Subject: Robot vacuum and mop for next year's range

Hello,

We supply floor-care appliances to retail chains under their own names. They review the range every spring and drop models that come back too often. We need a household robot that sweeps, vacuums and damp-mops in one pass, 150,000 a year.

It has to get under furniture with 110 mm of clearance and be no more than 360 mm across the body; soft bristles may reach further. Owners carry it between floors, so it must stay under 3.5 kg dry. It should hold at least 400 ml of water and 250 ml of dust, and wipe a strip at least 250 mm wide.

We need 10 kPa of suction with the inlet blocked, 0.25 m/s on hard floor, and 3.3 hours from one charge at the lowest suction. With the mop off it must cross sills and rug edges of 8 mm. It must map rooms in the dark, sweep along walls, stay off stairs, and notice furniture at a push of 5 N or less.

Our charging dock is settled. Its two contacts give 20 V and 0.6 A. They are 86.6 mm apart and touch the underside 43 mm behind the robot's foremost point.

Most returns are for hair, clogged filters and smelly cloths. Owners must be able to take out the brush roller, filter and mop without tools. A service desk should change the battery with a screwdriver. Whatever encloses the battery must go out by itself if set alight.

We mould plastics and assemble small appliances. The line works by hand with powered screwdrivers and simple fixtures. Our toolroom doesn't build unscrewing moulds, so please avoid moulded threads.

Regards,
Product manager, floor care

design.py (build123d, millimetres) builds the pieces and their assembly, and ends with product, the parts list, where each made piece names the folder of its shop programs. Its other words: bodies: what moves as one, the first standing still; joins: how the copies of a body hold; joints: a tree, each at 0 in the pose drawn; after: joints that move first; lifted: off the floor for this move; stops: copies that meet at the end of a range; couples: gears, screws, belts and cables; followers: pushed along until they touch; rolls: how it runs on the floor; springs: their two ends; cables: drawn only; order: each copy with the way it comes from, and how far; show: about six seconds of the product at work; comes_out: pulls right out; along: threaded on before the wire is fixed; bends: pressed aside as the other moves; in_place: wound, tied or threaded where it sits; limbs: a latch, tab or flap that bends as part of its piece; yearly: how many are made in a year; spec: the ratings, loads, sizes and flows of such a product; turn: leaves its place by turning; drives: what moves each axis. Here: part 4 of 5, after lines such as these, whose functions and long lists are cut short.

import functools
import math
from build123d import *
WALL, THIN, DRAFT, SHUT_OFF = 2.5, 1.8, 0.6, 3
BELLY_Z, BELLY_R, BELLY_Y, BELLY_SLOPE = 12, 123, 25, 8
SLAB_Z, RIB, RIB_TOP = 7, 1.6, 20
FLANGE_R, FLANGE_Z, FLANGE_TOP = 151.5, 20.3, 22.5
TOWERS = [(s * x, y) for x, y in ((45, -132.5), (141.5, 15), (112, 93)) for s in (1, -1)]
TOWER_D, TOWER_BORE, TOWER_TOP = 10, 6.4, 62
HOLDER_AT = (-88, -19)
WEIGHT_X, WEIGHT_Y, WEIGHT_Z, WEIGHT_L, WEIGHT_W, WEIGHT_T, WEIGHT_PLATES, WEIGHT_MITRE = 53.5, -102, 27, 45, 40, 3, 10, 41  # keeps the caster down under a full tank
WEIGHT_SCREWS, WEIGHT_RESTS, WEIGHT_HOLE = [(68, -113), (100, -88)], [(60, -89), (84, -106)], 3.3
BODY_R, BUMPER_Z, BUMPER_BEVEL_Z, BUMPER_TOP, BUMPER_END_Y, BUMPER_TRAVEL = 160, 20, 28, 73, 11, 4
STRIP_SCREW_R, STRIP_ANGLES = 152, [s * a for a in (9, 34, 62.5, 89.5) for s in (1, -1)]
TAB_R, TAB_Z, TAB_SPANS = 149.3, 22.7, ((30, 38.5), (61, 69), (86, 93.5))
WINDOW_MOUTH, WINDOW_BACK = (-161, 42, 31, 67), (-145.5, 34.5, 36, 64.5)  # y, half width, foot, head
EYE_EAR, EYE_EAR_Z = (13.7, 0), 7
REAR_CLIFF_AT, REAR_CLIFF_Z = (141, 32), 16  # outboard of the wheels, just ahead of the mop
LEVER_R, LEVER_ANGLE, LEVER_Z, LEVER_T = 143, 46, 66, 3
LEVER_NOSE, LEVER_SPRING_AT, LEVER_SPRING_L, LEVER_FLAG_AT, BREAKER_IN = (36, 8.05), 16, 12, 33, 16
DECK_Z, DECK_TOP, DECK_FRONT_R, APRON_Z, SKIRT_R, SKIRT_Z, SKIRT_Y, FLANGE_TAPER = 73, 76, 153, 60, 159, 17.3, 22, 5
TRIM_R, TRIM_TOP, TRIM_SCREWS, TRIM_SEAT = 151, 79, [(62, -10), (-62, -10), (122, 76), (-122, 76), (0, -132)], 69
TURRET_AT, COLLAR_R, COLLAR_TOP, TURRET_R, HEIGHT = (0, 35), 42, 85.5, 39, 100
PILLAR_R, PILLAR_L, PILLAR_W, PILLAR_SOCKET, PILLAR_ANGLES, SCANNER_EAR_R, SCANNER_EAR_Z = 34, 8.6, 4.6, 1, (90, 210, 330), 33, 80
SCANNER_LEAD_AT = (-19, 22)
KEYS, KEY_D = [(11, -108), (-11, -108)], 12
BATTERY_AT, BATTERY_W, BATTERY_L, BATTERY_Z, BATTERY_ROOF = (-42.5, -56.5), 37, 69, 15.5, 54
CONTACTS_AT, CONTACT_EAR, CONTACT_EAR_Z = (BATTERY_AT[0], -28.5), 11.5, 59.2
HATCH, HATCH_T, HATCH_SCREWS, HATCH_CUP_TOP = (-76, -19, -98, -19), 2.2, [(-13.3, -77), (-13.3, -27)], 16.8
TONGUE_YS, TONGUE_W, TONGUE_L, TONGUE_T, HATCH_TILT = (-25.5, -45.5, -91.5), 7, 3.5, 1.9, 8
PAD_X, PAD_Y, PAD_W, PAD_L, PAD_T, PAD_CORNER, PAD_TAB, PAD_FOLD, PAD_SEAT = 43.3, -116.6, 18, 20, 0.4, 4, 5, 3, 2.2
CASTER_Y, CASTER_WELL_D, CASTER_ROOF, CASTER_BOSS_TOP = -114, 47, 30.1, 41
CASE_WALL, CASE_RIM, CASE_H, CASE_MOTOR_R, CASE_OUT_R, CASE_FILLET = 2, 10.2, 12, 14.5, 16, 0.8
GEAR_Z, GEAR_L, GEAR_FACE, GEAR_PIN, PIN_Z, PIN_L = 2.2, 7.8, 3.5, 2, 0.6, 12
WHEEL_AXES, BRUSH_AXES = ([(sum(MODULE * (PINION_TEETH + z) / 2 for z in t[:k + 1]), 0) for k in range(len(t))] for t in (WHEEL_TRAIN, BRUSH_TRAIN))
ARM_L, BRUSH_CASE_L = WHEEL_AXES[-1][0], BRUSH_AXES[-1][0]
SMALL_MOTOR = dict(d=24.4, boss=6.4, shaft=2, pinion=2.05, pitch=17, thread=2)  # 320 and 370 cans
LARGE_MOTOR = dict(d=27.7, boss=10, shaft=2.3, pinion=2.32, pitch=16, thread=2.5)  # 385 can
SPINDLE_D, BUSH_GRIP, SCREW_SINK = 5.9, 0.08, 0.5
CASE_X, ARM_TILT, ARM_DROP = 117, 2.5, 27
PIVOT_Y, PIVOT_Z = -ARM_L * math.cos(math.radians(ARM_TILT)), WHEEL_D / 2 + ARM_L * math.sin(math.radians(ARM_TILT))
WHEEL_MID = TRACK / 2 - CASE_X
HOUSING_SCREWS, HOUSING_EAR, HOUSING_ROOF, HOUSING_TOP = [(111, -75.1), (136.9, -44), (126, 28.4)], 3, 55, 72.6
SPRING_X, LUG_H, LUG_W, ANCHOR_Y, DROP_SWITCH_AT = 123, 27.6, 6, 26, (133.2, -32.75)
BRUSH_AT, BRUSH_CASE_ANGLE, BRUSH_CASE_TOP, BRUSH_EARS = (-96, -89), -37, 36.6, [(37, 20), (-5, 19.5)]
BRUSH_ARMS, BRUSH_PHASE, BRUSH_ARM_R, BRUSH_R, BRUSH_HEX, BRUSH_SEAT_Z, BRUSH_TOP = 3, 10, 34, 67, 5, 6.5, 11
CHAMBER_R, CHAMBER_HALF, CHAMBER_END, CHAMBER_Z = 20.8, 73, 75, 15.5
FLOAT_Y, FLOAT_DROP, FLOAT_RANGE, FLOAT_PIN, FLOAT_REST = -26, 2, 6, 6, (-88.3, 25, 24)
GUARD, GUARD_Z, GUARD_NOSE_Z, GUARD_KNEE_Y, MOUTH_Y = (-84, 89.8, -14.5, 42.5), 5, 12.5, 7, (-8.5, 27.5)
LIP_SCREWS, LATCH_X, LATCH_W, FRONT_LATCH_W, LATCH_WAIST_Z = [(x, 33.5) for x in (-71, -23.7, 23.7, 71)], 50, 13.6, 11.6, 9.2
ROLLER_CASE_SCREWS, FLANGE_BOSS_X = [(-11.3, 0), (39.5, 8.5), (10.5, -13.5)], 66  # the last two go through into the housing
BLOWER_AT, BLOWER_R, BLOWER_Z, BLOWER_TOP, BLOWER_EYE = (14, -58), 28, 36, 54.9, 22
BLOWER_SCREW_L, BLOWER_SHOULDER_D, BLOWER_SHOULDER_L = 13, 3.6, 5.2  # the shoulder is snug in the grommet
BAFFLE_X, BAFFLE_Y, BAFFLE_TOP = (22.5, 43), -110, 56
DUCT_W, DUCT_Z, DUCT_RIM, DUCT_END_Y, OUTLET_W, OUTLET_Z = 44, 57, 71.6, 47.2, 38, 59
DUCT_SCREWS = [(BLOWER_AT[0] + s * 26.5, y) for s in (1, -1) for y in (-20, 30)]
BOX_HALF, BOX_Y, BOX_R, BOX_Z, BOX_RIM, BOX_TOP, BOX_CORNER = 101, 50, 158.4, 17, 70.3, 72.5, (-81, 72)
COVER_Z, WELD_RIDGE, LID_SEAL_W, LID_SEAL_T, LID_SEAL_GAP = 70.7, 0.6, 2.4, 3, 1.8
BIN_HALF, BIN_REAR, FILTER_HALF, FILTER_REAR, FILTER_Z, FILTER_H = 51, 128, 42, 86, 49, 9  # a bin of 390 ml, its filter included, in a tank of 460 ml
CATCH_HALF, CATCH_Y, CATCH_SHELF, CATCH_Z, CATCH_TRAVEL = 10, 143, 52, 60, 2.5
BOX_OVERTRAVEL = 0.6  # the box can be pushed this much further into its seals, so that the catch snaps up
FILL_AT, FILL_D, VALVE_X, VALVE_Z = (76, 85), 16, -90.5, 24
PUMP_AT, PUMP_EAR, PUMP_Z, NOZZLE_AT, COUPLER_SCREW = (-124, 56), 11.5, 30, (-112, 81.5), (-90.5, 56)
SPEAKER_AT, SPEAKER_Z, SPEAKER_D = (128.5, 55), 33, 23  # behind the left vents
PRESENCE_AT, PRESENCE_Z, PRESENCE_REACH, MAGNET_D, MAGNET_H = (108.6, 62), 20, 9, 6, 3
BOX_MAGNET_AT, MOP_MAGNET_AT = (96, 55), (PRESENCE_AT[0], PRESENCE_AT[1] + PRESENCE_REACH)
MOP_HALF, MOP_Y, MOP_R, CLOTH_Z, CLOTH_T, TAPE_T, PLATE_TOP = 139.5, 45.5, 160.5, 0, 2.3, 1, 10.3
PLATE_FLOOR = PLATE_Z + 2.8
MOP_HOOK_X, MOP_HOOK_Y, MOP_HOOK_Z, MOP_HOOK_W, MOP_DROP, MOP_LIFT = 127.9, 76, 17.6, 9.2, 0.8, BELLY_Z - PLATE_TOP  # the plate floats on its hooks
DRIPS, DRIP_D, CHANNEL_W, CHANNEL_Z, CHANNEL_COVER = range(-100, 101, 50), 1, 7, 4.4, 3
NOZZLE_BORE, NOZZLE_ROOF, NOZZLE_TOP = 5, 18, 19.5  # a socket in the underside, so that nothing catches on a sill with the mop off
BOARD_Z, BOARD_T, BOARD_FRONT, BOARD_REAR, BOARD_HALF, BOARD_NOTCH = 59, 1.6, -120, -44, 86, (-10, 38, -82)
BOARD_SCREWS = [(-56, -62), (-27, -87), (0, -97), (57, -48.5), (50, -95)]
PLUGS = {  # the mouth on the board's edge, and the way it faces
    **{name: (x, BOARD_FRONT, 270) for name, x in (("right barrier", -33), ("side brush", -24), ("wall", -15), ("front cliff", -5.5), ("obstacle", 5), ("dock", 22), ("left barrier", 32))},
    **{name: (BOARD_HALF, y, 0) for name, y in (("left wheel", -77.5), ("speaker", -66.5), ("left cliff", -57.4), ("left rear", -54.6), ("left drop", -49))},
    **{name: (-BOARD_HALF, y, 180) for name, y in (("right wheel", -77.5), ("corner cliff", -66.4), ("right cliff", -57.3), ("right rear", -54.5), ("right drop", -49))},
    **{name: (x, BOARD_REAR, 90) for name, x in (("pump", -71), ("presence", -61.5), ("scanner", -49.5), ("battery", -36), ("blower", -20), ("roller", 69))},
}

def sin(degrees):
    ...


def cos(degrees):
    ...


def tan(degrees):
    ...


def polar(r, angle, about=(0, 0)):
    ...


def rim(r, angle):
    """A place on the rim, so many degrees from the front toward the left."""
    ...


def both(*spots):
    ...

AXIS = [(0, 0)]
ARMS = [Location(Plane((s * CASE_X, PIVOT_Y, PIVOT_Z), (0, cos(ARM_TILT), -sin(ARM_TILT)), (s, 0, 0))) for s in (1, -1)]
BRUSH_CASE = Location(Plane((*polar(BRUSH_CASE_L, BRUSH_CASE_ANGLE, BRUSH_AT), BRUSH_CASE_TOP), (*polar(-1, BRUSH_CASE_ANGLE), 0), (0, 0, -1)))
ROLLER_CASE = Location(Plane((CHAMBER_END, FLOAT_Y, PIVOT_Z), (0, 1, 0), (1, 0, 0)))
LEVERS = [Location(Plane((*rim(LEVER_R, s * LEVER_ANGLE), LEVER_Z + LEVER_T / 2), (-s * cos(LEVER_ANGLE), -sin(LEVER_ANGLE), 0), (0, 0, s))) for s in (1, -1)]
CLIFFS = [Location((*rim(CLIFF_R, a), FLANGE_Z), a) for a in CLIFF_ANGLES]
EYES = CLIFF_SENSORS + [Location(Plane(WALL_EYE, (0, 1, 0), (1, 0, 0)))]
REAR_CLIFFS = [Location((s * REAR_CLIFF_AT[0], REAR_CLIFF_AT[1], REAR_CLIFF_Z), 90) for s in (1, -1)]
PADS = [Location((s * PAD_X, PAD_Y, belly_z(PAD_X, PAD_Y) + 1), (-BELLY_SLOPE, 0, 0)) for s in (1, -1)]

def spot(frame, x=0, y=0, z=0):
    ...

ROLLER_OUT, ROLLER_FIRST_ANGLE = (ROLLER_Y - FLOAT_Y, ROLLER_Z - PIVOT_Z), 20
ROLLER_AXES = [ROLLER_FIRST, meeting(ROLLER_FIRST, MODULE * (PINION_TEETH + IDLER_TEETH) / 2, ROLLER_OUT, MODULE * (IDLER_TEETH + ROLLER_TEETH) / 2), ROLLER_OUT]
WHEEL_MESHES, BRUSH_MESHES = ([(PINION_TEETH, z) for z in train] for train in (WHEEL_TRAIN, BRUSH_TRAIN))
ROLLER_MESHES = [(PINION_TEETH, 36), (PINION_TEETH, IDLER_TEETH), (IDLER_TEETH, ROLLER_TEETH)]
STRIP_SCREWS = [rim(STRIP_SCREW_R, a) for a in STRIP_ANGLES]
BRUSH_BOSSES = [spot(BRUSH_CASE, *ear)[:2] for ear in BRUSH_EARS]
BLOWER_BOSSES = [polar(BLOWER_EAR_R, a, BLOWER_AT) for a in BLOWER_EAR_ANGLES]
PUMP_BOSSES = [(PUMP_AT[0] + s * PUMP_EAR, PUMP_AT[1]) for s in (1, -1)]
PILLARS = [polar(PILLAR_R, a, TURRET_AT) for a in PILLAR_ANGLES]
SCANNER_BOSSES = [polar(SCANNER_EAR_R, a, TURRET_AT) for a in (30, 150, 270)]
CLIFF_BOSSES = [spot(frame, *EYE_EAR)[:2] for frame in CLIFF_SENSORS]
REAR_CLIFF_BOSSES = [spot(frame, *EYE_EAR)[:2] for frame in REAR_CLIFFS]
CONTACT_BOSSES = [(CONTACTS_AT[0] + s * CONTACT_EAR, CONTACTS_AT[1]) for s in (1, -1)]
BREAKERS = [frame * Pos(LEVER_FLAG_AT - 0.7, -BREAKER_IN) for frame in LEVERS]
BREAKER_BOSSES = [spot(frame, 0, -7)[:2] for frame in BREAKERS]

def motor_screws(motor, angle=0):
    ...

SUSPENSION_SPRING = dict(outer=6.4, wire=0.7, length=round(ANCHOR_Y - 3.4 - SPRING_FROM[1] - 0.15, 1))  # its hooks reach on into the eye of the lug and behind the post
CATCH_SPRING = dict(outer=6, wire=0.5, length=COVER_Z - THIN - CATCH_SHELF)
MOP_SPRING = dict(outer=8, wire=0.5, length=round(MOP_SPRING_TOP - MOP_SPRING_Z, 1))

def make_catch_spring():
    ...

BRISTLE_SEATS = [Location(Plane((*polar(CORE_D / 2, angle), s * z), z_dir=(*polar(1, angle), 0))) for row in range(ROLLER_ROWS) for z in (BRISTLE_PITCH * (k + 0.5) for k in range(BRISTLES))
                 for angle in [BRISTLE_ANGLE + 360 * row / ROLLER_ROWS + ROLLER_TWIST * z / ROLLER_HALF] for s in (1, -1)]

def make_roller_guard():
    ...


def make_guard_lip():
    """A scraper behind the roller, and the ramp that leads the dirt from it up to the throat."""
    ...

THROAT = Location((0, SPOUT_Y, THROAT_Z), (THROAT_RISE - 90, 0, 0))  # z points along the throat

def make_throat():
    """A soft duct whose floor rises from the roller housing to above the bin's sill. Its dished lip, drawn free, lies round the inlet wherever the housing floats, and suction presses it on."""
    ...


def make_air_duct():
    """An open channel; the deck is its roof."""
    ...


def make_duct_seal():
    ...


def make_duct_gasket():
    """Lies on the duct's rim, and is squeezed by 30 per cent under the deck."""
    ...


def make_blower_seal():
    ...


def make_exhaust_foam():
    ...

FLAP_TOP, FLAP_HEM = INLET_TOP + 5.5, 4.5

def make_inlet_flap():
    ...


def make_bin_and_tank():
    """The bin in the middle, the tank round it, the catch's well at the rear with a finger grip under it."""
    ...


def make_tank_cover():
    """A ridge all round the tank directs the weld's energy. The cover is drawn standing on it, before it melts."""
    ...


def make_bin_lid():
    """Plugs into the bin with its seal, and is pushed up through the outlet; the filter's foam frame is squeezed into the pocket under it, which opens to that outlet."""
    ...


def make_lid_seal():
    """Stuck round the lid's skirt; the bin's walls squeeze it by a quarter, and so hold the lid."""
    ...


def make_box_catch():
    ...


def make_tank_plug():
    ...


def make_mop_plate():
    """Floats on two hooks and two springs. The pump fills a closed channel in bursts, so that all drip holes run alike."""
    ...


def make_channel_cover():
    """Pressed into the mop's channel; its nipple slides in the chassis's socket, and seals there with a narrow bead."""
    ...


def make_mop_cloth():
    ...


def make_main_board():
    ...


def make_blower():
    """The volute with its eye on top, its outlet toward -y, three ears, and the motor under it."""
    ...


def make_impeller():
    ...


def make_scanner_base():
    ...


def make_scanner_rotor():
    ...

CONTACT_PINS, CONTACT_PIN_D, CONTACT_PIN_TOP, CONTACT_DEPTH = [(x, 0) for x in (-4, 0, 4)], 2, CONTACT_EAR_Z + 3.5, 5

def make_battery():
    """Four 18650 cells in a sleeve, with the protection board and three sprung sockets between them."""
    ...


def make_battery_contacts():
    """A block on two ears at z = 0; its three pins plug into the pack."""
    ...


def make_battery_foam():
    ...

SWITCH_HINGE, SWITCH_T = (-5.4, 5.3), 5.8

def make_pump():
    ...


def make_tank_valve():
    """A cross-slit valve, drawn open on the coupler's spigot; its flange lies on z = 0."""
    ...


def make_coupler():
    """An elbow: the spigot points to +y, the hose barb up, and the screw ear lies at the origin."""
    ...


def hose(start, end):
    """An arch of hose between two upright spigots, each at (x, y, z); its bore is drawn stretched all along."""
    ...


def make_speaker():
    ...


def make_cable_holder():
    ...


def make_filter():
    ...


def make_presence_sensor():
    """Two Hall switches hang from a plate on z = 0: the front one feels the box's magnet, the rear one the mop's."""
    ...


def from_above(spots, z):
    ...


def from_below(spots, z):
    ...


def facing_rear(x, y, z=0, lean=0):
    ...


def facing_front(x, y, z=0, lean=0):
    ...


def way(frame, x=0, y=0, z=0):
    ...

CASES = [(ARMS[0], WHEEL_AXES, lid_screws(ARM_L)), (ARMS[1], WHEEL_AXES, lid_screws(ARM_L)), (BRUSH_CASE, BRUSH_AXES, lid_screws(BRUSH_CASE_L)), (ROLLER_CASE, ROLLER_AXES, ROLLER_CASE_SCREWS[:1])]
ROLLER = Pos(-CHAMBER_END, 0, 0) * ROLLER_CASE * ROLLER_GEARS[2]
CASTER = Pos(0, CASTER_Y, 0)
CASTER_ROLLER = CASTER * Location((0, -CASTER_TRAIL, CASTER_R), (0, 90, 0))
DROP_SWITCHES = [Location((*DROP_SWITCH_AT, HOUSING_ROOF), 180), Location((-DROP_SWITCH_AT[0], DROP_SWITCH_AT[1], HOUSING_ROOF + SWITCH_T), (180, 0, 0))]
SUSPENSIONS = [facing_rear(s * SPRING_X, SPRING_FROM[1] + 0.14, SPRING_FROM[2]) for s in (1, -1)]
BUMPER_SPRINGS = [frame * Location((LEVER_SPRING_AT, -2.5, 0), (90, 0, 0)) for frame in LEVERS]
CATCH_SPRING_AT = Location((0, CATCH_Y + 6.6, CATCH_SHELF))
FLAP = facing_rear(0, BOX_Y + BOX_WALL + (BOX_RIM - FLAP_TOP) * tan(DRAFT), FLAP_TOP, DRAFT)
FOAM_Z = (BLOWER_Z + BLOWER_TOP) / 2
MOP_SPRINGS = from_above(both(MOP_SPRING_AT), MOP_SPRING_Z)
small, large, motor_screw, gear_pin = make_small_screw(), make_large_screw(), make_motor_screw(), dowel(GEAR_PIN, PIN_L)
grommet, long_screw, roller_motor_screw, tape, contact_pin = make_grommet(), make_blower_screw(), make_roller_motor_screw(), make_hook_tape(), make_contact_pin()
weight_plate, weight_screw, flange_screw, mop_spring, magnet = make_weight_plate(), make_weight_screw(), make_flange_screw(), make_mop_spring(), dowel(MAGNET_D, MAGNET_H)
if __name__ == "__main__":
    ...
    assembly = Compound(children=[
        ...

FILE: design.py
        Location() * make_roller_guard(),  # Roller guard-1
        Location() * make_guard_lip(),  # Guard lip-1
        THROAT * make_throat(),  # Throat-1
        Location((*BLOWER_AT, BLOWER_Z)) * make_blower(),  # Blower-1
        Location((*BLOWER_AT, BLOWER_Z)) * make_impeller(),  # Blower impeller-1
        *[place * grommet for place in from_above(BLOWER_BOSSES, BLOWER_Z)],  # Blower grommet
        facing_rear(sum(BAFFLE_X) / 2, BAFFLE_Y - (FOAM_Z - SLAB_Z) * tan(DRAFT), FOAM_Z, DRAFT) * make_exhaust_foam(),  # Exhaust foam-1
        Location() * make_air_duct(),  # Air duct-1
        Location((*BLOWER_AT, DUCT_Z - 3)) * make_blower_seal(),  # Blower seal-1
        facing_rear(BLOWER_AT[0], DUCT_END_Y + DUCT_Z * tan(DRAFT), 0, DRAFT) * make_duct_seal(),  # Duct seal-1
        Location((0, 0, DUCT_RIM)) * make_duct_gasket(),  # Duct gasket-1
        Location() * make_bin_and_tank(),  # Bin and tank-1
        Location() * make_tank_cover(),  # Tank cover-1
        Location() * make_bin_lid(),  # Bin lid-1
        Location((0, 0, BOX_RIM - LID_SEAL_T)) * make_lid_seal(),  # Lid seal-1
        Location((0, 0, FILTER_Z)) * make_filter(),  # Filter-1
        FLAP * make_inlet_flap(),  # Inlet flap-1
        Location() * make_box_catch(),  # Box catch-1
        CATCH_SPRING_AT * make_catch_spring(),  # Catch spring-1
        Location((*FILL_AT, BOX_TOP - 1.5)) * make_tank_plug(),  # Tank plug-1
        facing_front(VALVE_X, BOX_CORNER[1] + (BOX_RIM - VALVE_Z) * tan(DRAFT), VALVE_Z) * make_tank_valve(),  # Tank valve-1
        Location((*COUPLER_SCREW, VALVE_Z - 3)) * make_coupler(),  # Water coupler-1
        Location((*PUMP_AT, PUMP_Z)) * make_pump(),  # Water pump-1
        Location() * hose((COUPLER_SCREW[0], COUPLER_SCREW[1] + 7.5, VALVE_Z + 3.5), (PUMP_AT[0], PUMP_AT[1] - 4, PUMP_Z + 14.5)),  # Suction hose-1
        Location() * hose((PUMP_AT[0], PUMP_AT[1] + 4, PUMP_Z + 14.5), (*NOZZLE_AT, NOZZLE_TOP)),  # Delivery hose-1
        Location() * make_mop_plate(),  # Mop plate-1
        Location((0, 0, PLATE_TOP - CHANNEL_COVER)) * make_channel_cover(),  # Channel cover-1
        *[place * mop_spring for place in MOP_SPRINGS],  # Mop spring
        *[place * magnet for place in (Pos(*BOX_MAGNET_AT, BOX_Z), Pos(*MOP_MAGNET_AT, PLATE_FLOOR))],  # Magnet
        Location((*PRESENCE_AT, PRESENCE_Z)) * make_presence_sensor(),  # Presence sensor-1
        Location((0, 0, CLOTH_Z)) * make_mop_cloth(),  # Mop cloth-1
        *[place * tape for place in from_above([(65, 59), (-65, 59), (0, 132)], CLOTH_Z + CLOTH_T)],  # Hook-and-loop tape
        Location((0, 0, BOARD_Z)) * make_main_board(),  # Main board-1
        Location((*BATTERY_AT, BATTERY_Z)) * make_battery(),  # Battery-1
        Location((*CONTACTS_AT, CONTACT_EAR_Z)) * make_battery_contacts(),  # Battery contacts-1
        *[Pos(*CONTACTS_AT) * place * contact_pin for place in from_above(CONTACT_PINS, 0)],  # Contact pin
        Location((*BATTERY_AT, BATTERY_ROOF - 2)) * make_battery_foam(),  # Battery foam-1
        Location((*TURRET_AT, DECK_TOP)) * make_scanner_base(),  # Laser scanner-1
        Location((*TURRET_AT, DECK_TOP)) * make_scanner_rotor(),  # Laser scanner rotor-1
        Location((*SPEAKER_AT, SPEAKER_Z)) * make_speaker(),  # Speaker-1
        Location((*HOLDER_AT, BELLY_Z + WALL)) * make_cable_holder(),  # Cable holder-1
        *[place * large for place in from_below(TOWERS, TOWER_TOP - 2)],  # Shell screw
        *[place * large for place in from_below(HATCH_SCREWS, HATCH_CUP_TOP - HATCH_T)],  # Hatch screw
        *[place * large for place in from_above(both(*HOUSING_SCREWS), PIVOT_Z + HOUSING_EAR)],  # Housing screw
        *[place * large for place in from_above(BRUSH_BOSSES, BRUSH_CASE_TOP - CASE_RIM + 2)],  # Brush drive screw
        *[place * long_screw for place in from_above(BLOWER_BOSSES, BLOWER_Z - 2 + BLOWER_SHOULDER_L)],  # Blower screw
        *[place * small for place in from_below(STRIP_SCREWS, TAB_Z - 1.7)],  # Strip screw
        *[case * Pos(*at, CASE_H) * small for case, _, screws in CASES for at in screws],  # Lid screw
        *[case * Pos(*at, CASE_WALL) * motor_screw for case in (*ARMS, BRUSH_CASE) for at in motor_screws(SMALL_MOTOR)],  # Motor screw
        *[ROLLER_CASE * Pos(*at, CASE_WALL - SCREW_SINK) * roller_motor_screw for at in motor_screws(LARGE_MOTOR, ROLLER_FIRST_ANGLE)],  # Roller motor screw
        *[ROLLER_CASE * Pos(*at, CASE_H) * flange_screw for at in ROLLER_CASE_SCREWS[1:]],  # Flange screw
        *[place * weight_screw for place in from_above(WEIGHT_SCREWS, WEIGHT_Z + WEIGHT_PLATES * WEIGHT_T)],  # Weight screw
        *[place * small for place in from_below(LIP_SCREWS, GUARD_Z + 2)],  # Lip screw
        *[place * small for place in from_below([BRUSH_AT], BRUSH_SEAT_Z - 1.5)],  # Brush screw
        *[place * small for place in from_above(PUMP_BOSSES, PUMP_Z + 1.5) + from_above([COUPLER_SCREW], VALVE_Z - 1.5)],  # Pump screw
        *[place * small for place in from_above(BOARD_SCREWS, BOARD_Z + BOARD_T)],  # Board screw
        *[place * small for place in from_above(SCANNER_BOSSES, SCANNER_EAR_Z + 1.5)],  # Scanner screw
        *[place * small for place in from_below(PILLARS, COLLAR_TOP - THIN - PILLAR_SOCKET)],  # Turret screw
        *[place * small for place in from_below(TRIM_SCREWS, TRIM_SEAT - 1.6)],  # Trim screw
        *[place * small for place in from_below(DUCT_SCREWS, DUCT_Z)],  # Duct screw
        *[place * small for place in from_below([spot(frame)[:2] for frame in LEVERS], LEVER_Z - 0.7)],  # Lever screw
        *[place * small for place in from_below(BREAKER_BOSSES, LEVER_Z + LEVER_T / 2 - 0.75)],  # Barrier screw
        *[place * small for place in from_below([HOLDER_AT], BELLY_Z + SCREW_SINK)],  # Holder screw
        *[place * small for place in from_above(CLIFF_BOSSES, FLANGE_Z + EYE_EAR_Z + 1.5) + from_above([PRESENCE_AT], PRESENCE_Z + 1.5) + from_above(REAR_CLIFF_BOSSES, REAR_CLIFF_Z + EYE_EAR_Z + 1.5)],  # Sensor screw
        *[place * small for place in from_above(CONTACT_BOSSES, CONTACT_EAR_Z + 1.5)],  # Contact screw
    ])


# ---------------------------------------------------------------- product

def made(name, material, finish, **more):
    return {name: {"folder": name.lower().replace(" ", "_"), "material": material, "finish": finish, **more}}


def bought(names, what, material=None, finish=None, grams=None, **more):
    given = {"bought": what, "material": material, "finish": finish, "grams": grams, **more}
    return {name: {key: value for key, value in given.items() if value is not None} for name in names.split(", ")}


def tapped(motor, angle=0):
    return [{"male": False, "d": motor["thread"], "pitch": {2: 0.4, 2.5: 0.45}[motor["thread"]], "from": [x, y, 0], "to": [x, y, -3]} for x, y in motor_screws(motor, angle)]


def copies(name, first, last=None):
    """Copies first to last of a piece; with one number, the first so many."""
    return [f"{name}-{k}" for k in (range(first, last + 1) if last else range(1, first + 1))]


def one(names, k=1):
    return [f"{name}-{k}" for name in names.split(", ")]


def put(what, coming=(0, 0, 1), travel=40, **more):
    return {"put": [what] if isinstance(what, str) else what, "from": list(coming), "travel": travel, **more}


def hinge(name, on, frame, **more):
    return {"name": name, "type": "hinge", "on": on, "moves": name, "at": spot(frame), "axis": way(frame, z=1), **more}


def gear_train(bodies, gears, meshes):
    """Couples from the output back to the motor; bodies and gears are listed from the motor on."""
    return [{"follows": bodies[k], "drive": bodies[k + 1], "ratio": -large / small, "between": gears[k:k + 2]} for k, (small, large) in reversed(list(enumerate(meshes)))]


def motor_steps(frame, pins, motor, screws, pinion_copy):
    inward, outward = way(frame, z=1), way(frame, z=-1)
    return [put(pins, inward, 20), put(motor, outward, 45), put(screws, inward, 20), put(pinion_copy, inward, 20)]


def wheel_module(k, side):
    """Everything about one drive wheel: k is 1 on the left and 2 on the right."""
    arm, name = ARMS[k - 1], side.lower()
    case, housing, inward, outward = f"{side} gearcase-1", f"{side} wheel housing-1", way(arm, z=1), way(arm, z=-1)
    pins, screws, seats = copies("Gear pin", 3 * k - 2, 3 * k), copies("Lid screw", 3 * k - 2, 3 * k), copies("Motor screw", 2 * k - 1, 2 * k)
    train = [f"{name} {part}" for part in ("rotor", "first gear", "second gear", "third gear", "wheel")]
    gears = one("Motor pinion, Gear 24, Gear 30, Gear 36, Axle gear", k)
    lid, motor, shaft, hub, tyre, axle, inner, outer, switch, lever, spring = one("Gearcase lid, Wheel motor, Wheel motor shaft, Wheel hub, Tyre, Wheel axle, Inner axle bush, Outer axle bush, Drop switch, Drop switch lever, Suspension spring", k)
    return {
        "bodies": {f"{name} arm": [case, lid, motor, inner, outer, *pins, *screws, *seats], train[0]: [shaft, gears[0]], **{train[i]: [gears[i]] for i in (1, 2, 3)},
                   train[4]: [gears[4], axle, hub, tyre], f"{name} switch lever": [lever]},
        "joins": [[a, b, "press"] for a, b in [(inner, case), (outer, lid), (gears[4], axle), (hub, axle), *[(pin, case) for pin in pins]]] + [[gears[0], shaft, "glue"], [tyre, hub, "overmould"]],
        "joints": [hinge(f"{name} arm", "frame", arm, axis=[-1, 0, 0], range=[0, ARM_DROP], lifted=True),
                   *[hinge(body, f"{name} arm", arm * Pos(*at, GEAR_Z + GEAR_L / 2), axis=[1, 0, 0]) for body, at in zip(train[:4], AXIS + WHEEL_AXES)],
                   hinge(train[4], f"{name} arm", arm * Pos(ARM_L, 0, WHEEL_MID), axis=[1, 0, 0]),
                   hinge(f"{name} switch lever", "frame", DROP_SWITCHES[k - 1] * Location((*SWITCH_HINGE, SWITCH_T / 2), (180, 0, 0)), range=[0, 10.5])],
        "stops": [{"joint": f"{name} arm", "at": 0, "between": [case, housing]}, {"joint": f"{name} arm", "at": ARM_DROP, "between": [lid, "Chassis-1"]}],
        "couples": gear_train(train, gears, WHEEL_MESHES),
        "followers": [{"joint": f"{name} switch lever", "between": [lever, case], "toward": -1}],
        "springs": [{"copy": spring, "from": [f"{name} arm", spot(SUSPENSIONS[k - 1])], "to": ["frame", spot(SUSPENSIONS[k - 1], z=SUSPENSION_SPRING["length"])]}],
        "drives": [{"joint": train[4], "by": [motor, shaft], "rated": 0.12, "peak": 0.4, "speed": 490}],
        "order": [{"group": train[4], "steps": [{"put": [hub]}, {"put": [tyre], "in_place": "poured"}, put(axle, outward)]},
                  {"group": f"{name} lid", "steps": [{"put": [lid]}, put(outer, outward, 10)]},
                  {"group": f"{name} arm", "steps": [{"put": [case]}, put(inner, inward, 20), *motor_steps(arm, pins, [motor, shaft], seats, gears[0]), put(f"@{train[4]}", outward, 65),
                                                     put([gears[1], gears[3]], inward, 15), put(gears[2], inward, 15), put(gears[4], inward, 15), put(f"@{name} lid", inward, 15), put(screws, inward, 15)]},
                  put(f"@{name} arm", travel=80), put(housing, travel=50), put(copies("Housing screw", 3 * k - 2, 3 * k)), put([switch, lever], travel=25), put(spring, travel=20)],
    }


LEFT, RIGHT = wheel_module(1, "Left"), wheel_module(2, "Right")
BRUSH_BODIES, BRUSH_COPIES = ["brush rotor", "brush first gear", "brush second gear", "side brush"], ["Motor pinion-3", "Gear 30-3", "Gear 36-3", "Brush gear-1"]
ROLLER_BODIES, ROLLER_COPIES = ["roller rotor", "roller first gear", "roller idler", "roller"], ["Roller pinion-1", "Gear 36-4", "Idler gear-1", "Roller gear-1"]
UP, DOWN, FRONT, REAR, LEFTWARD, RIGHTWARD = (0, 0, 1), (0, 0, -1), (0, -1, 0), (0, 1, 0), (1, 0, 0), (-1, 0, 0)
BLACK, GLOSS, GREY, WHITE = "#1c1c1e plastic", "#242426 plastic", "#4a4a4c plastic", "white plastic"
WHEEL_MOTOR, BRUSH_MOTOR = "brushed DC motor 370, 12 V, 6000 rpm, 3 mN m, with Hall encoder and suppression capacitors", "brushed DC motor 320, 12 V, 6000 rpm, 1.6 mN m, with suppression capacitors"
ROLLER_MOTOR, BLOWER = "small brushed DC motor 385, 12 V, 9500 rpm, 8 mN m, with suppression capacitors", "brushless suction motor with centrifugal fan, 14.4 V 50 W, 13 kPa, 60000 rpm, with driver and speed sensor"
CONTACTS = "battery plug, 3 poles with 2 mm pins, 15 A"
SCANNER, SWITCH = "laser scanner 360 degrees 5 V 1.5 W with motor and encoder", "wheel-drop lever switch, subminiature, 30 V 0.1 A"


def lead(plug, d, colours, *corners, body="frame", aside=0):
    """The cores of a lead d across: straight out of its plug, round corners of three diameters' radius, to its end on body."""
    x, y, facing = PLUGS[plug]
    points = [Vector(*polar(-PLUG_DEPTHS.get(plug, 3), facing, (x + aside, y)), PLUG_Z), *map(Vector, corners)]
    ways = [(b - a).normalized() for a, b in zip(points, points[1:])]
    side = ways[0].cross(Vector(UP))
    stations = [(points[0], ways[0], side)]
    for corner, before, after in zip(points[1:], ways, ways[1:]):
        angle = before.get_angle(after)
        reach = 3.1 * d * tan(angle / 2)
        stations.append((corner - before * reach, before, side))
        side = side.rotate(Axis((0, 0, 0), before.cross(after)), angle)
        stations.append((corner + after * reach, after, side))
    stations.append((points[-1], ways[-1], side))
    colours, cores = colours.split(), []
    spread = 1 / sin(180 / len(colours)) if len(colours) > 1 else 0
    core = d / (1 + spread)
    for k, colour in enumerate(colours):
        u, v = polar(spread * core / 2, 360 * k / len(colours))
        through = [["frame", *[[round(c, 2) for c in vector] for vector in (at + side * u + along.cross(side) * v, along)]] for at, along, side in stations]
        through[-1][0] = body
        cores.append({"d": round(core - 0.05, 1), "finish": f"{colour} plastic", "through": through})
    return cores


def out(plug, length):
    x, y, facing = PLUGS[plug]
    return *polar(length, facing, (x, y)), PLUG_Z


def side_leads(k, side):
    s, cliff, rear = 3 - 2 * k, spot(CLIFFS[k], z=9), spot(REAR_CLIFFS[k - 1], z=9)
    wheel, drop, barrier = out(f"{side} wheel", 13), out(f"{side} drop", 10), BREAKERS[k - 1]
    return [*lead(f"{side} wheel", 2.6, "red black orange white grey", wheel, (*wheel[:2], 45.5), (s * 72, wheel[1], 45.5), (s * 72, PIVOT_Y, PIVOT_Z + 9), spot(ARMS[k - 1], 0, s * 9, -33.5), body=f"{side} arm"),
            *lead(f"{side} drop", 1.6, "yellow black", drop, (s * 108, -43, 70.5), (s * 136, -43, 70.5), (s * 145.5, -16, 62), (s * DROP_SWITCH_AT[0], -16, 58), (s * DROP_SWITCH_AT[0], DROP_SWITCH_AT[1] + 5, 58)),
            *lead(f"{side} cliff", 1.8, SENSOR_CORES, out(f"{side} cliff", 14), (s * 108, -62, 69.5), (s * 126, -62, 69.5), (s * 135, -62, 58), (*cliff[:2], 46), cliff),
            *lead(f"{side} rear", 1.8, SENSOR_CORES, out(f"{side} rear", 12), (s * 108, -52, 70.5), (s * 129.5, -52, 70.5), (s * 129.5, -44, 66.5), (s * 129.5, 26, 66.5), (*rear[:2], 48), rear),
            *lead(f"{side} barrier", 1.6, SENSOR_CORES, out(f"{side} barrier", 9), (s * 33, -126, 48), (s * 57, -124.4, 48), (s * 57, -124.4, 67.5), spot(barrier, 6, -1))]


PLUG_Z, PLUG_DEPTHS, SENSOR_CORES, DATA_CORES = BOARD_Z + BOARD_T + 2.5, {"battery": 10, "blower": 10, "roller": 6}, "red white black", "red black white yellow"
PAD_TABS = [spot(frame, s * (1.5 - PAD_W / 2), 0, PAD_SEAT + PAD_T) for frame, s in zip(PADS, (1, -1))]
CORNER_CLIFF, FRONT_CLIFF, WALL_SOCKET = spot(CLIFFS[3], z=9), spot(CLIFFS[0], -3.5, 0, 8), spot(EYES[-1], z=9)
CABLES = [
    *[core for (x, _), colour in zip(CONTACT_PINS, ("black", "white", "red"))
      for core in lead("battery", 2, colour, (PLUGS["battery"][0] + x, BOARD_REAR + 4, PLUG_Z), (CONTACTS_AT[0] + x, CONTACTS_AT[1] - 1, CONTACT_PIN_TOP - 0.8), aside=x)],
    *lead("dock", 1.3, "red", out("dock", 8), (24, -128, 44), (*PAD_TABS[0][:2], 33), PAD_TABS[0]),
    *lead("dock", 1.3, "black", out("dock", 5), (22, -125, 43), (-30, -125, 43), (*PAD_TABS[1][:2], 30), PAD_TABS[1]),
    *lead("blower", 3.1, DATA_CORES, out("blower", 11), (-14, -33, 31), (*polar(15, 140, BLOWER_AT), 31)),
    *lead("roller", 2.6, "red black", out("roller", 18), (50, FLOAT_Y, 54), (24, FLOAT_Y, 54), (24, FLOAT_Y, PIVOT_Z), spot(ROLLER_CASE, z=-39.3), body="roller float"),
    *lead("side brush", 2, "red black", out("side brush", 9), (-24, -129, 52), (-38, -119, 52), (-48, -117, 56.2), spot(BRUSH_CASE, -3, 0, -19.3)),
    *lead("pump", 2, "blue black", out("pump", 8), (-71, -36, 46), (HOLDER_AT[0], -36, 23.8), (HOLDER_AT[0], 2, 23.8), (-86, 12, 65), (-86, 37, 65), (-110, 37, 65), (-110, 47.5, 56), (-110, 47.5, 23), (*polar(7.5, -35, PUMP_AT), 23)),
    # The scanner's lead is long enough to be plugged in while the top stands beside the robot. The light barriers, and then the bumper's two sensors,
    # are plugged into the board's front edge through the open front, with the bumper held 80 mm off; their loops are then tucked in.
    *lead("scanner", 2.4, DATA_CORES, out("scanner", 7), *[(x, y, 68) for x, y in ((-49.5, -19), (-77, -19), (-77, 39), (-61, 39), (-61, 1), (-45, 1), (-45, 39), (SCANNER_LEAD_AT[0], 39), SCANNER_LEAD_AT)], (*SCANNER_LEAD_AT, DECK_TOP)),
    *lead("obstacle", 2.2, DATA_CORES, out("obstacle", 9), (5, -129, 48), (5, -91, 48), (19, -91, 48), (19, WINDOW_BACK[0] + 8, 48), body="bumper"),
    *lead("wall", 1.8, SENSOR_CORES, out("wall", 8), (-15, -128, 46), (-30, -123, 45), (-54, -123, 42), *[(*rim(150, a), 42) for a in (-30, -42, -54, -66, -78)], (-140, -19, 48), (-140, *WALL_SOCKET[1:]), WALL_SOCKET, body="bumper"),
    *lead("presence", 1.8, DATA_CORES, out("presence", 27), (-52, -4, 52), (56, -4, 52), (86, 10, 65), (86, 37, 65), (PRESENCE_AT[0], 37, 65), (PRESENCE_AT[0], 53, 58), (PRESENCE_AT[0], 53, PRESENCE_Z + 1.5)),
    *lead("front cliff", 1.8, SENSOR_CORES, out("front cliff", 8), (-8, -128, 47), (-18, -133, 38), (-18, -139, 30), (-13, *FRONT_CLIFF[1:]), FRONT_CLIFF),
    *lead("corner cliff", 1.8, SENSOR_CORES, out("corner cliff", 22), (*CORNER_CLIFF[:2], 52), CORNER_CLIFF),
    *lead("speaker", 1.6, "red black", out("speaker", 6), (92, -58, 69), (88.5, -40, 69), (88.5, 41, 69), (SPEAKER_AT[0], 41, 69), (SPEAKER_AT[0], SPEAKER_AT[1] - SPEAKER_D / 2 + 1, 46),
          (SPEAKER_AT[0], SPEAKER_AT[1] - SPEAKER_D / 2 + 1, SPEAKER_Z + 1.2)),
    *side_leads(1, "left"), *side_leads(2, "right"),
]

product = {
    "name": "Robot vacuum and mop",
    "yearly": 150000,
    "pieces": {
        **made("Chassis", "PC-ABS V0", GLOSS), **made("Upper shell", "PC-ABS", GLOSS), **made("Trim lid", "PC-ABS", BLACK), **made("Turret cover", "PC-ABS", GLOSS),
        **made("Weight plate", "mild steel S235", "zinc steel"), **made("Keypad", "silicone", "#3a3a3c rubber"), **made("Battery hatch", "PC-ABS V0", GLOSS), **made("Charging pad", "brass C260", "nickel", set=True),
        **made("Sensor window", "PC", "clear"), **made("Bumper", "PC-ABS", GLOSS), **made("Bumper strip", "PC-ABS", GLOSS), **made("Front window", "PC", "#0c0e14 plastic"),
        **made("Bumper lever", "acetal (POM)", WHITE), **made("Bumper spring", "stainless steel 304", "stainless steel"),
        **made("Left gearcase", "PA6-GF30", BLACK), **made("Right gearcase", "PA6-GF30", BLACK), **made("Gearcase lid", "PA6-GF30", BLACK),
        **made("Motor pinion", "sintered bronze", "bronze"), **made("Roller pinion", "brass C360", "brass"),
        **made("Gear 24", "acetal (POM)", WHITE), **made("Gear 30", "PA6", WHITE), **made("Gear 36", "acetal (POM)", WHITE), **made("Axle gear", "PA6", WHITE),
        **made("Idler gear", "PA6", WHITE), **made("Brush gear", "PA6", WHITE), **made("Roller gear", "acetal (POM)", WHITE),
        **made("Wheel hub", "ABS", BLACK), **made("Tyre", "TPU", "#38383a rubber"), **made("Wheel axle", "cold-heading steel C10C", "zinc steel"),
        **made("Left wheel housing", "ABS", BLACK), **made("Right wheel housing", "ABS", BLACK), **made("Suspension spring", "spring steel", "steel"),
        **made("Caster cup", "PA6", GLOSS), **made("Caster roller", "PA6", BLACK), **made("Caster stem", "cold-heading steel C10C", "zinc steel"),
        **made("Brush gearcase", "PA6-GF30", BLACK), **made("Brush gearcase lid", "PA6-GF30", BLACK), **made("Brush hub", "PA6", "#a9a9ab plastic"), **made("Brush arms", "TPU", "#a9a9ab rubber"),
        **made("Roller housing", "ABS", BLACK), **made("Roller gearcase", "PA6-GF30", BLACK), **made("Roller gearcase lid", "PA6-GF30", BLACK),
        **made("Roller core", "PA6", "#00a9b5 plastic"), **made("Roller blades", "silicone", "#00a9b5 rubber"), **made("Drive cap", "PA6", BLACK), **made("Idle cap", "PA6", BLACK),
        **made("Bearing block", "acetal (POM)", BLACK), **made("Roller guard", "ABS", GREY), **made("Guard lip", "TPU", "#2c2c2e plastic"), **made("Throat", "rubber EPDM", "black rubber"),
        **made("Air duct", "ABS", BLACK), **made("Blower seal", "foam", "black foam"), **made("Duct seal", "foam", "black foam"), **made("Duct gasket", "foam", "black foam"),
        **made("Exhaust foam", "foam", "grey foam"), **made("Battery foam", "foam", "black foam"), **made("Lid seal", "foam", "black foam"),
        **made("Bin and tank", "ABS", "clear"), **made("Tank cover", "ABS", "clear"), **made("Bin lid", "ABS", GREY), **made("Inlet flap", "rubber EPDM", "black rubber"),
        **made("Box catch", "acetal (POM)", GREY), **made("Catch spring", "stainless steel 304", "stainless steel"), **made("Tank plug", "silicone", "grey rubber"),
        **made("Mop plate", "ABS", BLACK), **made("Mop cloth", "fabric", "#a6a6a6 fabric"), **made("Channel cover", "rubber EPDM", "black rubber"), **made("Mop spring", "stainless steel 304", "stainless steel"),
        **made("Main board", "FR4", "green plastic"),
        **bought("Wheel motor", WHEEL_MOTOR, "steel", "zinc steel", 54, threads=tapped(SMALL_MOTOR)), **bought("Wheel motor shaft", WHEEL_MOTOR, "steel", "steel", 0.3),
        **bought("Brush motor", BRUSH_MOTOR, "steel", "zinc steel", 28, threads=tapped(SMALL_MOTOR)), **bought("Brush motor shaft", BRUSH_MOTOR, "steel", "steel", 0.3),
        **bought("Roller motor", ROLLER_MOTOR, "steel", "zinc steel", 75, threads=tapped(LARGE_MOTOR, ROLLER_FIRST_ANGLE)), **bought("Roller motor shaft", ROLLER_MOTOR, "steel", "steel", 0.5),
        **bought("Blower", BLOWER, "PC-ABS", BLACK, 125), **bought("Blower impeller", BLOWER, "PA6-GF30", GREY, 15), **bought("Blower grommet", "rubber grommet for a 6 mm hole, 6 x 3, 1.5 mm panel", "rubber", "black rubber", 0.3),
        **bought("Laser scanner", SCANNER, "ABS", BLACK, 70), **bought("Laser scanner rotor", SCANNER, "ABS", BLACK, 40),
        **bought("Battery", "lithium-ion pack 14.4 V 3.2 Ah 10 A, four 18650 cells, with protection board and thermistor", "PVC", "#2a6fd0 plastic", 205),
        **bought("Water pump", "diaphragm pump 5 V 1 W with check valve", "PP", WHITE, 28), **bought("Water coupler", "hose elbow 3.4 mm with 4 mm spigot", "PP", WHITE, 0.6),
        **bought("Tank valve", "silicone cross-slit valve for a 7 mm hole, opened by a 4 mm spigot", "silicone", "grey rubber", 0.3),
        **bought("Battery contacts", CONTACTS, "pbt", BLACK, 1.2), **bought("Contact pin", CONTACTS, "brass", "brass", 0.3),
        **bought("Suction hose, Delivery hose", "silicone hose 3 x 5", "silicone", "white rubber", 1.2, flexible=True),
        **bought("Cliff sensor, Wall sensor", "infrared reflex sensor module 3.3 V", "ABS", "#d8d8dc plastic", 1.5), **bought("Obstacle sensor", "infrared obstacle and dock sensor module 3.3 V", "ABS", BLACK, 12),
        **bought("Bumper light barrier", "slotted light barrier 3.3 V", "PC", BLACK, 1), **bought("Drop switch", SWITCH, "pbt", BLACK, 0.5), **bought("Drop switch lever", SWITCH, "stainless steel 301", "stainless steel", 0.1),
        **bought("Speaker", "voice speaker, 23 mm, 8 ohm, 1 W", "steel", "zinc steel", 4), **bought("Filter", "pleated HEPA filter with mesh in a foam frame", "foam", "white", 9),
        **bought("Bristle tuft", "nylon bristle tuft 2 x 14 with staple", "PA6", "#151515 plastic", 0.04, flexible=True), **bought("Brush tuft", "nylon bristle tuft 4 x 39", "PA6", "#151515 plastic", 0.2, flexible=True),
        **bought("Hook-and-loop tape", "hook-and-loop tape 20 x 120", "fabric", "grey fabric", 1.2), **bought("Cable holder", "screw-mount cable tie holder", "PA6", BLACK, 0.4),
        **bought("Inner axle bush", "sintered bronze bush 5 x 8 x 8", "sintered bronze", "bronze", 1.6), **bought("Outer axle bush", "sintered bronze bush 4 x 7 x 3", "sintered bronze", "bronze", 0.5),
        **bought("Brush bush", "sintered bronze bush 6 x 10 x 6", "sintered bronze", "bronze", 2), **bought("Roller bush", "sintered bronze bush 3 x 6 x 4", "sintered bronze", "bronze", 0.6),
        **bought("Drive bush", "sintered bronze bush 8 x 12 x 6", "sintered bronze", "bronze", 2.5), **bought("Tail bush", "sintered bronze bush 6 x 10 x 4", "sintered bronze", "bronze", 1.3),
        **bought("Presence sensor", "twin Hall switch module 3.3 V", "ABS", BLACK, 1), **bought("Magnet", "MAGNET 6x3"),
        **bought("Caster pin", "ISO2338 2x30"), **bought("Roller pin", "grooved pin 3 x 12, steel, ISO 8745", "steel", "steel", 0.7),
        **bought("Gear pin", "ISO2338 2x12"), **bought("Stem clip", "DIN6799 3.2"), **bought("Lever washer", "ISO7089 M2.5"),
        **bought("Motor screw", "ISO7045 M2x4"), **bought("Roller motor screw", "ISO7045 M2.5x4"),  # the motor screws carry a locking patch
        **bought("Blower screw", "thread-forming shoulder screw for grommets, 2.9 x 13, shoulder 3.6 x 5.2, head 8", "steel", "zinc steel", 1.5,
                 threads=[{"male": True, "d": 2.9, "pitch": -1.1, "from": [0, 0, -BLOWER_SHOULDER_L], "to": [0, 0, -BLOWER_SCREW_L]}]),
        **bought("Shell screw, Hatch screw, Housing screw, Brush drive screw", "TAPPING 2.9x9.5", finish="blackened steel"), **bought("Strip screw, Lip screw", "TAPPING 2.2x6.5", finish="blackened steel"),
        **bought("Weight screw", "TAPPING 2.9x38"), **bought("Flange screw", "TAPPING 2.2x19"),
        **bought("Lid screw, Brush screw, Pump screw, Board screw, Scanner screw, Turret screw, Trim screw, Duct screw, Lever screw, Barrier screw, Holder screw, Sensor screw, Contact screw", "TAPPING 2.2x6.5"),
    },
    "bodies": {
        "frame": ["Chassis-1"], **LEFT["bodies"], **RIGHT["bodies"],
        "caster swivel": one("Caster cup, Caster pin, Caster stem, Stem clip"), "caster roller": ["Caster roller-1"],
        "brush rotor": ["Brush motor shaft-1", "Motor pinion-3"], "brush first gear": ["Gear 30-3"], "brush second gear": ["Gear 36-3"],
        "side brush": one("Brush gear, Brush hub, Brush arms, Brush screw") + copies("Brush tuft", BRUSH_ARMS),
        "roller float": one("Roller housing, Roller gearcase, Roller gearcase lid, Roller motor, Drive bush, Tail bush, Bearing block, Roller bush, Roller guard, Guard lip, Throat")
        + copies("Gear pin", 9, 10) + ["Lid screw-10"] + copies("Roller motor screw", 2) + copies("Flange screw", 2) + copies("Lip screw", 4),
        "roller rotor": one("Roller motor shaft, Roller pinion"), "roller first gear": ["Gear 36-4"], "roller idler": ["Idler gear-1"],
        "roller": one("Roller gear, Roller core, Roller blades, Drive cap, Idle cap, Roller pin") + copies("Bristle tuft", len(BRISTLE_SEATS)),
        "blower": ["Blower impeller-1"], "scanner": ["Laser scanner rotor-1"],
        "bumper": one("Bumper, Bumper strip, Front window, Obstacle sensor, Wall sensor") + ["Sensor window-5"] + copies("Strip screw", 8),
        "left lever": ["Bumper lever-1"], "right lever": ["Bumper lever-2"],
        "box": one("Bin and tank, Tank cover, Bin lid, Lid seal, Filter, Inlet flap, Tank plug, Tank valve, Catch spring, Magnet"), "catch": ["Box catch-1"],
        "mop": one("Mop plate, Mop cloth, Channel cover") + ["Magnet-2"] + copies("Hook-and-loop tape", 3) + copies("Mop spring", 2),
    },

    "joins": LEFT["joins"] + RIGHT["joins"] + [
        *[[pad_copy, "Chassis-1", "stake"] for pad_copy in copies("Charging pad", 2)],
        ["Sensor window-5", "Bumper-1", "glue"], ["Wall sensor-1", "Sensor window-5", "glue"], ["Front window-1", "Bumper-1", "glue"], ["Obstacle sensor-1", "Bumper-1", "glue"],
        ["Caster pin-1", "Caster cup-1", "press"], ["Caster stem-1", "Caster cup-1", "press"], ["Stem clip-1", "Caster stem-1", "snap"],
        ["Motor pinion-3", "Brush motor shaft-1", "glue"], ["Brush bush-1", "Brush gearcase lid-1", "press"],
        *[["Brush arms-1", insert, "overmould"] for insert in ["Brush hub-1", *copies("Brush tuft", BRUSH_ARMS)]],
        *[[f"Gear pin-{k}", "Brush gearcase-1" if k < 9 else "Roller gearcase-1", "press"] for k in range(7, 11)],
        ["Drive bush-1", "Roller gearcase-1", "press"], ["Tail bush-1", "Roller gearcase lid-1", "press"],
        *[[tuft_copy, "Roller core-1", "press"] for tuft_copy in copies("Bristle tuft", len(BRISTLE_SEATS))],  # stapled by a brush maker
        ["Roller pinion-1", "Roller motor shaft-1", "glue"], ["Roller blades-1", "Roller core-1", "overmould"],
        ["Drive cap-1", "Roller core-1", "press"], ["Idle cap-1", "Roller core-1", "press"], ["Roller pin-1", "Idle cap-1", "press"], ["Roller bush-1", "Bearing block-1", "press"],
        ["Roller guard-1", "Roller housing-1", "snap"], ["Throat-1", "Roller housing-1", "glue"],
        ["Exhaust foam-1", "Chassis-1", "glue"], ["Duct gasket-1", "Air duct-1", "glue"], ["Blower seal-1", "Air duct-1", "glue"], ["Duct seal-1", "Air duct-1", "glue"], ["Battery foam-1", "Chassis-1", "glue"], ["Speaker-1", "Chassis-1", "glue"],
        ["Tank cover-1", "Bin and tank-1", "weld"], ["Inlet flap-1", "Bin and tank-1", "glue"],  # welded by ultrasound at an outside firm; the flap is glued along its hem
        ["Lid seal-1", "Bin lid-1", "glue"], ["Lid seal-1", "Bin and tank-1", "press"], ["Filter-1", "Bin and tank-1", "rests"],  # the lid's pocket shuts the filter in
        ["Magnet-1", "Bin and tank-1", "glue"], ["Magnet-2", "Mop plate-1", "glue"], ["Channel cover-1", "Mop plate-1", "press"], *[[spring_copy, "Mop plate-1", "press"] for spring_copy in copies("Mop spring", 2)],
        ["Tank plug-1", "Tank cover-1", "press"], ["Tank valve-1", "Bin and tank-1", "press"], ["Mop plate-1", "Chassis-1", "snap"],  # plug and valve also catch by a bead
        ["Suction hose-1", "Water coupler-1", "press"], ["Suction hose-1", "Water pump-1", "press"], ["Delivery hose-1", "Water pump-1", "press"], ["Delivery hose-1", "Chassis-1", "press"],
        *[join for tape_copy in copies("Hook-and-loop tape", 3) for join in ([tape_copy, "Mop plate-1", "glue"], [tape_copy, "Mop cloth-1", "sew"])],  # the hooks cling to the cloth, which peels off
    ],
    "joints": LEFT["joints"] + RIGHT["joints"] + [
        hinge("caster swivel", "frame", CASTER * Pos(0, 0, CASTER_ROOF + 5)), hinge("caster roller", "caster swivel", CASTER_ROLLER),
        *[hinge(body, "frame", BRUSH_CASE * Pos(*at, GEAR_Z + GEAR_L / 2)) for body, at in zip(BRUSH_BODIES, AXIS + BRUSH_AXES)],
        hinge("roller float", "frame", ROLLER_CASE * Pos(0, 0, -CHAMBER_END), range=[-FLOAT_DROP, FLOAT_RANGE], lifted=True),
        *[hinge(body, "roller float", ROLLER_CASE * Pos(*at, GEAR_Z + GEAR_L / 2)) for body, at in zip(ROLLER_BODIES, AXIS + ROLLER_AXES)],
        hinge("blower", "frame", Pos(*BLOWER_AT, BLOWER_Z)), hinge("scanner", "frame", Pos(*TURRET_AT, DECK_TOP + 5)),
        # Struck off its middle, the bumper also swings, and gives 1.6 sideways
        {"name": "bumper", "type": "slide", "on": "frame", "moves": "bumper", "at": [0, -STRIP_SCREW_R, TAB_Z], "axis": REAR, "range": [0, BUMPER_TRAVEL]},
        hinge("left lever", "frame", LEVERS[0], range=[-7, 0]), hinge("right lever", "frame", LEVERS[1], range=[-7, 0]),
        {"name": "box", "type": "slide", "on": "frame", "moves": "box", "at": [0, BOX_Y, BOX_Z], "axis": REAR, "range": [-BOX_OVERTRAVEL, 115], "comes_out": True, "after": {"catch": CATCH_TRAVEL}},
        {"name": "catch", "type": "slide", "on": "box", "moves": "catch", "at": [0, CATCH_Y + 6.6, CATCH_Z], "axis": DOWN, "range": [0, CATCH_TRAVEL]},
        {"name": "mop", "type": "slide", "on": "frame", "moves": "mop", "at": [0, MOP_HOOK_Y, BELLY_Z], "axis": UP, "range": [-MOP_DROP, MOP_LIFT], "lifted": True},
    ],
    "stops": LEFT["stops"] + RIGHT["stops"] + [
        {"joint": "roller float", "at": -FLOAT_DROP, "between": ["Roller housing-1", "Chassis-1"]}, {"joint": "roller float", "at": FLOAT_RANGE, "between": ["Roller housing-1", "Upper shell-1"]},
        {"joint": "bumper", "at": 0, "between": ["Bumper strip-1", "Chassis-1"]}, {"joint": "bumper", "at": BUMPER_TRAVEL, "between": ["Bumper-1", "Chassis-1"]},
        {"joint": "box", "at": -BOX_OVERTRAVEL, "between": ["Bin and tank-1", "Chassis-1"]}, *[{"joint": "mop", "at": end, "between": ["Mop plate-1", "Chassis-1"]} for end in (-MOP_DROP, MOP_LIFT)],
        {"joint": "catch", "at": 0, "between": ["Box catch-1", "Tank cover-1"]}, {"joint": "catch", "at": CATCH_TRAVEL, "between": ["Box catch-1", "Bin and tank-1"]},
    ],
    "couples": LEFT["couples"] + RIGHT["couples"] + gear_train(BRUSH_BODIES, BRUSH_COPIES, BRUSH_MESHES) + gear_train(ROLLER_BODIES, ROLLER_COPIES, ROLLER_MESHES),
    "followers": LEFT["followers"] + RIGHT["followers"] + [{"joint": f"{side} lever", "between": [f"Bumper lever-{k}", "Bumper-1"], "toward": 1} for k, side in ((1, "left"), (2, "right"))],
    "springs": LEFT["springs"] + RIGHT["springs"] + [
        *[{"copy": f"Bumper spring-{k}", "from": [f"{side} lever", spot(BUMPER_SPRINGS[k - 1])], "to": ["frame", spot(BUMPER_SPRINGS[k - 1], z=LEVER_SPRING_L)]} for k, side in ((1, "left"), (2, "right"))],
        {"copy": "Catch spring-1", "from": ["box", spot(CATCH_SPRING_AT)], "to": ["catch", spot(CATCH_SPRING_AT, z=CATCH_SPRING["length"])]},
        *[{"copy": f"Mop spring-{k}", "from": ["mop", spot(place)], "to": ["frame", spot(place, z=MOP_SPRING["length"])]} for k, place in enumerate(MOP_SPRINGS, 1)],
    ],
    "limbs": [{"name": "flap", "of": "Inlet flap-1", "box": [[-40, -26, -1], [40, -FLAP_HEM, 2]], "at": spot(FLAP, 0, -FLAP_HEM, 0.25), "axis": LEFTWARD, "range": [0, 60]},
              *[{"name": name, "of": "Keypad-1", "box": [[x - 7, y - 7, BOARD_Z], [x + 7, y + 7, HEIGHT]], "at": [x + math.copysign(7, x), y, DECK_TOP - 0.4], "axis": [0, -math.copysign(1, x), 0], "range": [0, 5]}
                for name, (x, y) in zip(("start key", "home key"), KEYS)]],
    "bends": [["Throat-1", "Bin and tank-1"], ["Channel cover-1", "Chassis-1"]],
    "rolls": {"along": FRONT, "wheels": [["left wheel", "Tyre-1"], ["right wheel", "Tyre-2"], ["caster roller", "Caster roller-1"]]},
    "drives": LEFT["drives"] + RIGHT["drives"] + [
        {"joint": "side brush", "by": one("Brush motor, Brush motor shaft"), "rated": 0.03, "peak": 0.1, "speed": 1200},
        {"joint": "roller", "by": one("Roller motor, Roller motor shaft"), "rated": 0.05, "peak": 0.2, "speed": 6600},
        {"joint": "blower", "by": one("Blower, Blower impeller"), "rated": 0.006, "peak": 0.008, "speed": 360000},
        {"joint": "scanner", "by": one("Laser scanner, Laser scanner rotor"), "rated": 0.002, "peak": 0.005, "speed": 2160},
    ],
    # Rails: 14.4 V, 10 A from the pack through its plug, a 12 A fuse and a master MOSFET; 5 V, 2 A from a step-down converter, which pack or dock feeds and a latch
    #   switches off; 3.3 V, 0.6 A from a regulator; 20 V, 0.6 A from the dock's pads to the step-down charger.
    # 14.4 V, 8.8 A with all at their peak: wheel motors, 0.6 A each, from two DRV8870 bridges (wheel leads, five cores with the Hall encoder's); roller motor, 2.8 A, and side brush motor, 0.5 A,
    #   from low-side MOSFETs with shunts (roller and side brush leads, two cores); suction motor, 3.5 A, with its own driver (blower lead: supply, return, PWM, speed); converter, 0.8 A.
    # 5 V: pump, 0.2 A, from a MOSFET (pump lead); laser scanner, 0.3 A (scanner lead: supply, return, data, PWM); speaker from a PAM8302 (speaker lead).
    # 3.3 V: six cliff sensors (the rear two share the plugs of the left and right ones), wall sensor and obstacle sensor to the controller's converter; two light barriers, two drop switches, the presence sensor and the encoders to its inputs, each by the lead of its name.
    # There is no stop button: the start key, a dropped wheel, a cliff, the bumper, a knock, a missing box or an overcurrent cuts the drives, and a long press of the start key all power.
    # The pump runs only with the mop on. The battery lead's third core is the thermistor's.
    "cables": CABLES,
    "order": [
        {"put": ["Chassis-1"]},
        put(copies("Charging pad", 2), (0, -sin(BELLY_SLOPE), -cos(BELLY_SLOPE)), 20), put(copies("Sensor window", 4) + copies("Sensor window", 6, 7)), put([*copies("Cliff sensor", 6), "Presence sensor-1"]), put(copies("Sensor screw", 7)),
        put("Speaker-1"), *map(put, copies("Weight plate", WEIGHT_PLATES)), put(copies("Weight screw", 2)), put(["Battery contacts-1", *copies("Contact pin", 3)]), put(copies("Contact screw", 2)), put("Battery foam-1", DOWN, 50), put("Exhaust foam-1"),
        put("Cable holder-1"), put("Holder screw-1", DOWN, 20), put(one("Water pump, Water coupler"), travel=60), put(copies("Pump screw", 3), travel=60),
        put(one("Suction hose, Delivery hose"), travel=60),
        {"group": "caster", "steps": [{"put": ["Caster cup-1"]}, put("Caster stem-1", DOWN, 45), put("Caster roller-1", DOWN, 25), put("Caster pin-1", LEFTWARD, 40)]},
        put("@caster", DOWN, 45), put("Stem clip-1", RIGHTWARD, 10),
        {"group": "roller", "steps": [{"put": ["Roller core-1"]}, {"put": ["Roller blades-1"], "in_place": "poured"},
                                      *[put(copies("Bristle tuft", k + 1, k + 2), way(ROLLER * BRISTLE_SEATS[k], z=1), 14) for k in range(0, len(BRISTLE_SEATS), 2)],
                                      put("Drive cap-1", LEFTWARD, 15), put("Idle cap-1", RIGHTWARD, 15), put("Roller pin-1", RIGHTWARD, 20)]},
        {"group": "roller bearing", "steps": [{"put": ["Bearing block-1"]}, put("Roller bush-1", LEFTWARD, 10)]},
        {"group": "roller with bearing", "steps": [{"put": ["@roller"]}, put("@roller bearing", RIGHTWARD, 12)]},
        {"group": "roller lid", "steps": [{"put": ["Roller gearcase lid-1"]}, put("Tail bush-1", RIGHTWARD, 10)]},
        {"group": "roller drive", "steps": [{"put": ["Roller gearcase-1"]}, put("Drive bush-1", LEFTWARD, 15), *motor_steps(ROLLER_CASE, copies("Gear pin", 9, 10), one("Roller motor, Roller motor shaft"), copies("Roller motor screw", 2), "Roller pinion-1"),
                                            put(["Gear 36-4", "Roller gear-1"], LEFTWARD, 25), put("Idler gear-1", LEFTWARD, 15), put("@roller lid", LEFTWARD, 15), put("Lid screw-10", LEFTWARD, 15)]},
        {"group": "roller module", "steps": [{"put": ["Roller housing-1"]}, put("Throat-1", REAR, 20), put("@roller drive", LEFTWARD, 45), put(copies("Flange screw", 2), LEFTWARD, 25)]},
        put("@roller module", travel=80),
        *LEFT["order"], *RIGHT["order"],
        {"group": "brush lid", "steps": [{"put": ["Brush gearcase lid-1"]}, put("Brush bush-1", UP, 10)]},
        {"group": "brush drive", "steps": [{"put": ["Brush gearcase-1"]}, *motor_steps(BRUSH_CASE, copies("Gear pin", 7, 8), one("Brush motor, Brush motor shaft"), copies("Motor screw", 5, 6), "Motor pinion-3"),
                                           put(["Gear 30-3", "Brush gear-1"], DOWN, 15), put("Gear 36-3", DOWN, 25), put("@brush lid", DOWN, 25), put(copies("Lid screw", 7, 9), DOWN, 15)]},
        put("@brush drive", travel=70), put(copies("Brush drive screw", 2)),
        {"group": "blower", "steps": [{"put": one("Blower, Blower impeller")}, put(copies("Blower grommet", 3), travel=25)]},
        put("@blower", travel=60), put(copies("Blower screw", 3)), put("Main board-1"), put(copies("Board screw", len(BOARD_SCREWS)), travel=20),
        {"group": "bin lid", "steps": [{"put": ["Bin lid-1"]}, put("Lid seal-1", DOWN, 25)]},
        {"group": "box", "steps": [{"put": ["Bin and tank-1"]}, put("Catch spring-1", travel=25), put("Box catch-1", travel=20), put("Tank cover-1", travel=10),  # so far at the welding firm
                                   put("Magnet-1", DOWN, 10), put("Tank valve-1", FRONT, 30), put("Inlet flap-1", travel=55), put("Tank plug-1", travel=10), put("Filter-1", travel=30), put("@bin lid", travel=30)]},
        put("@box", REAR, 120),
        {"group": "trim", "steps": [{"put": ["Trim lid-1"]}, put("Turret cover-1", travel=20), put(copies("Turret screw", 3), DOWN, 20)]},
        {"group": "duct", "steps": [{"put": ["Air duct-1"]}, put("Blower seal-1", DOWN, 10), put("Duct seal-1", REAR, 10), put("Duct gasket-1", travel=10)]},
        {"group": "top", "steps": [{"put": ["Upper shell-1"]}, put(one("Laser scanner, Laser scanner rotor, Keypad"), travel=20), put(copies("Scanner screw", 3), travel=20), put("@trim", travel=30),
                                   put(copies("Trim screw", len(TRIM_SCREWS)), DOWN), put("@duct", DOWN, 60), put(copies("Duct screw", 4), DOWN), put(copies("Bumper light barrier", 2), DOWN, 20), put(copies("Barrier screw", 2), DOWN, 20),
                                   put(copies("Bumper lever", 2), DOWN, 20), put(copies("Lever washer", 2), DOWN, 20), put(copies("Lever screw", 2), DOWN, 20), put(copies("Bumper spring", 2), DOWN, 20)]},
        put("@top", travel=70), put(copies("Shell screw", len(TOWERS)), DOWN, 70),
        {"group": "bumper", "steps": [{"put": ["Bumper-1"]}, put("Front window-1", FRONT, 20), put("Obstacle sensor-1", REAR, 15), put("Sensor window-5", LEFTWARD, 15), put("Wall sensor-1", LEFTWARD, 15)]},
        put("@bumper", FRONT, 180), put("Bumper strip-1", DOWN, 25), put(copies("Strip screw", 8), DOWN, 25),
        put("Battery-1", DOWN, 50),
        {"put": ["Battery hatch-1"], "turn": {"at": [HATCH[0], 0, BELLY_Z + 1], "axis": REAR, "angle": HATCH_TILT}, "path": [[4.2 * cos(HATCH_TILT), 0, -4.2 * sin(HATCH_TILT)], [0, 0, -20]]},
        put(copies("Hatch screw", 2), DOWN, 25),
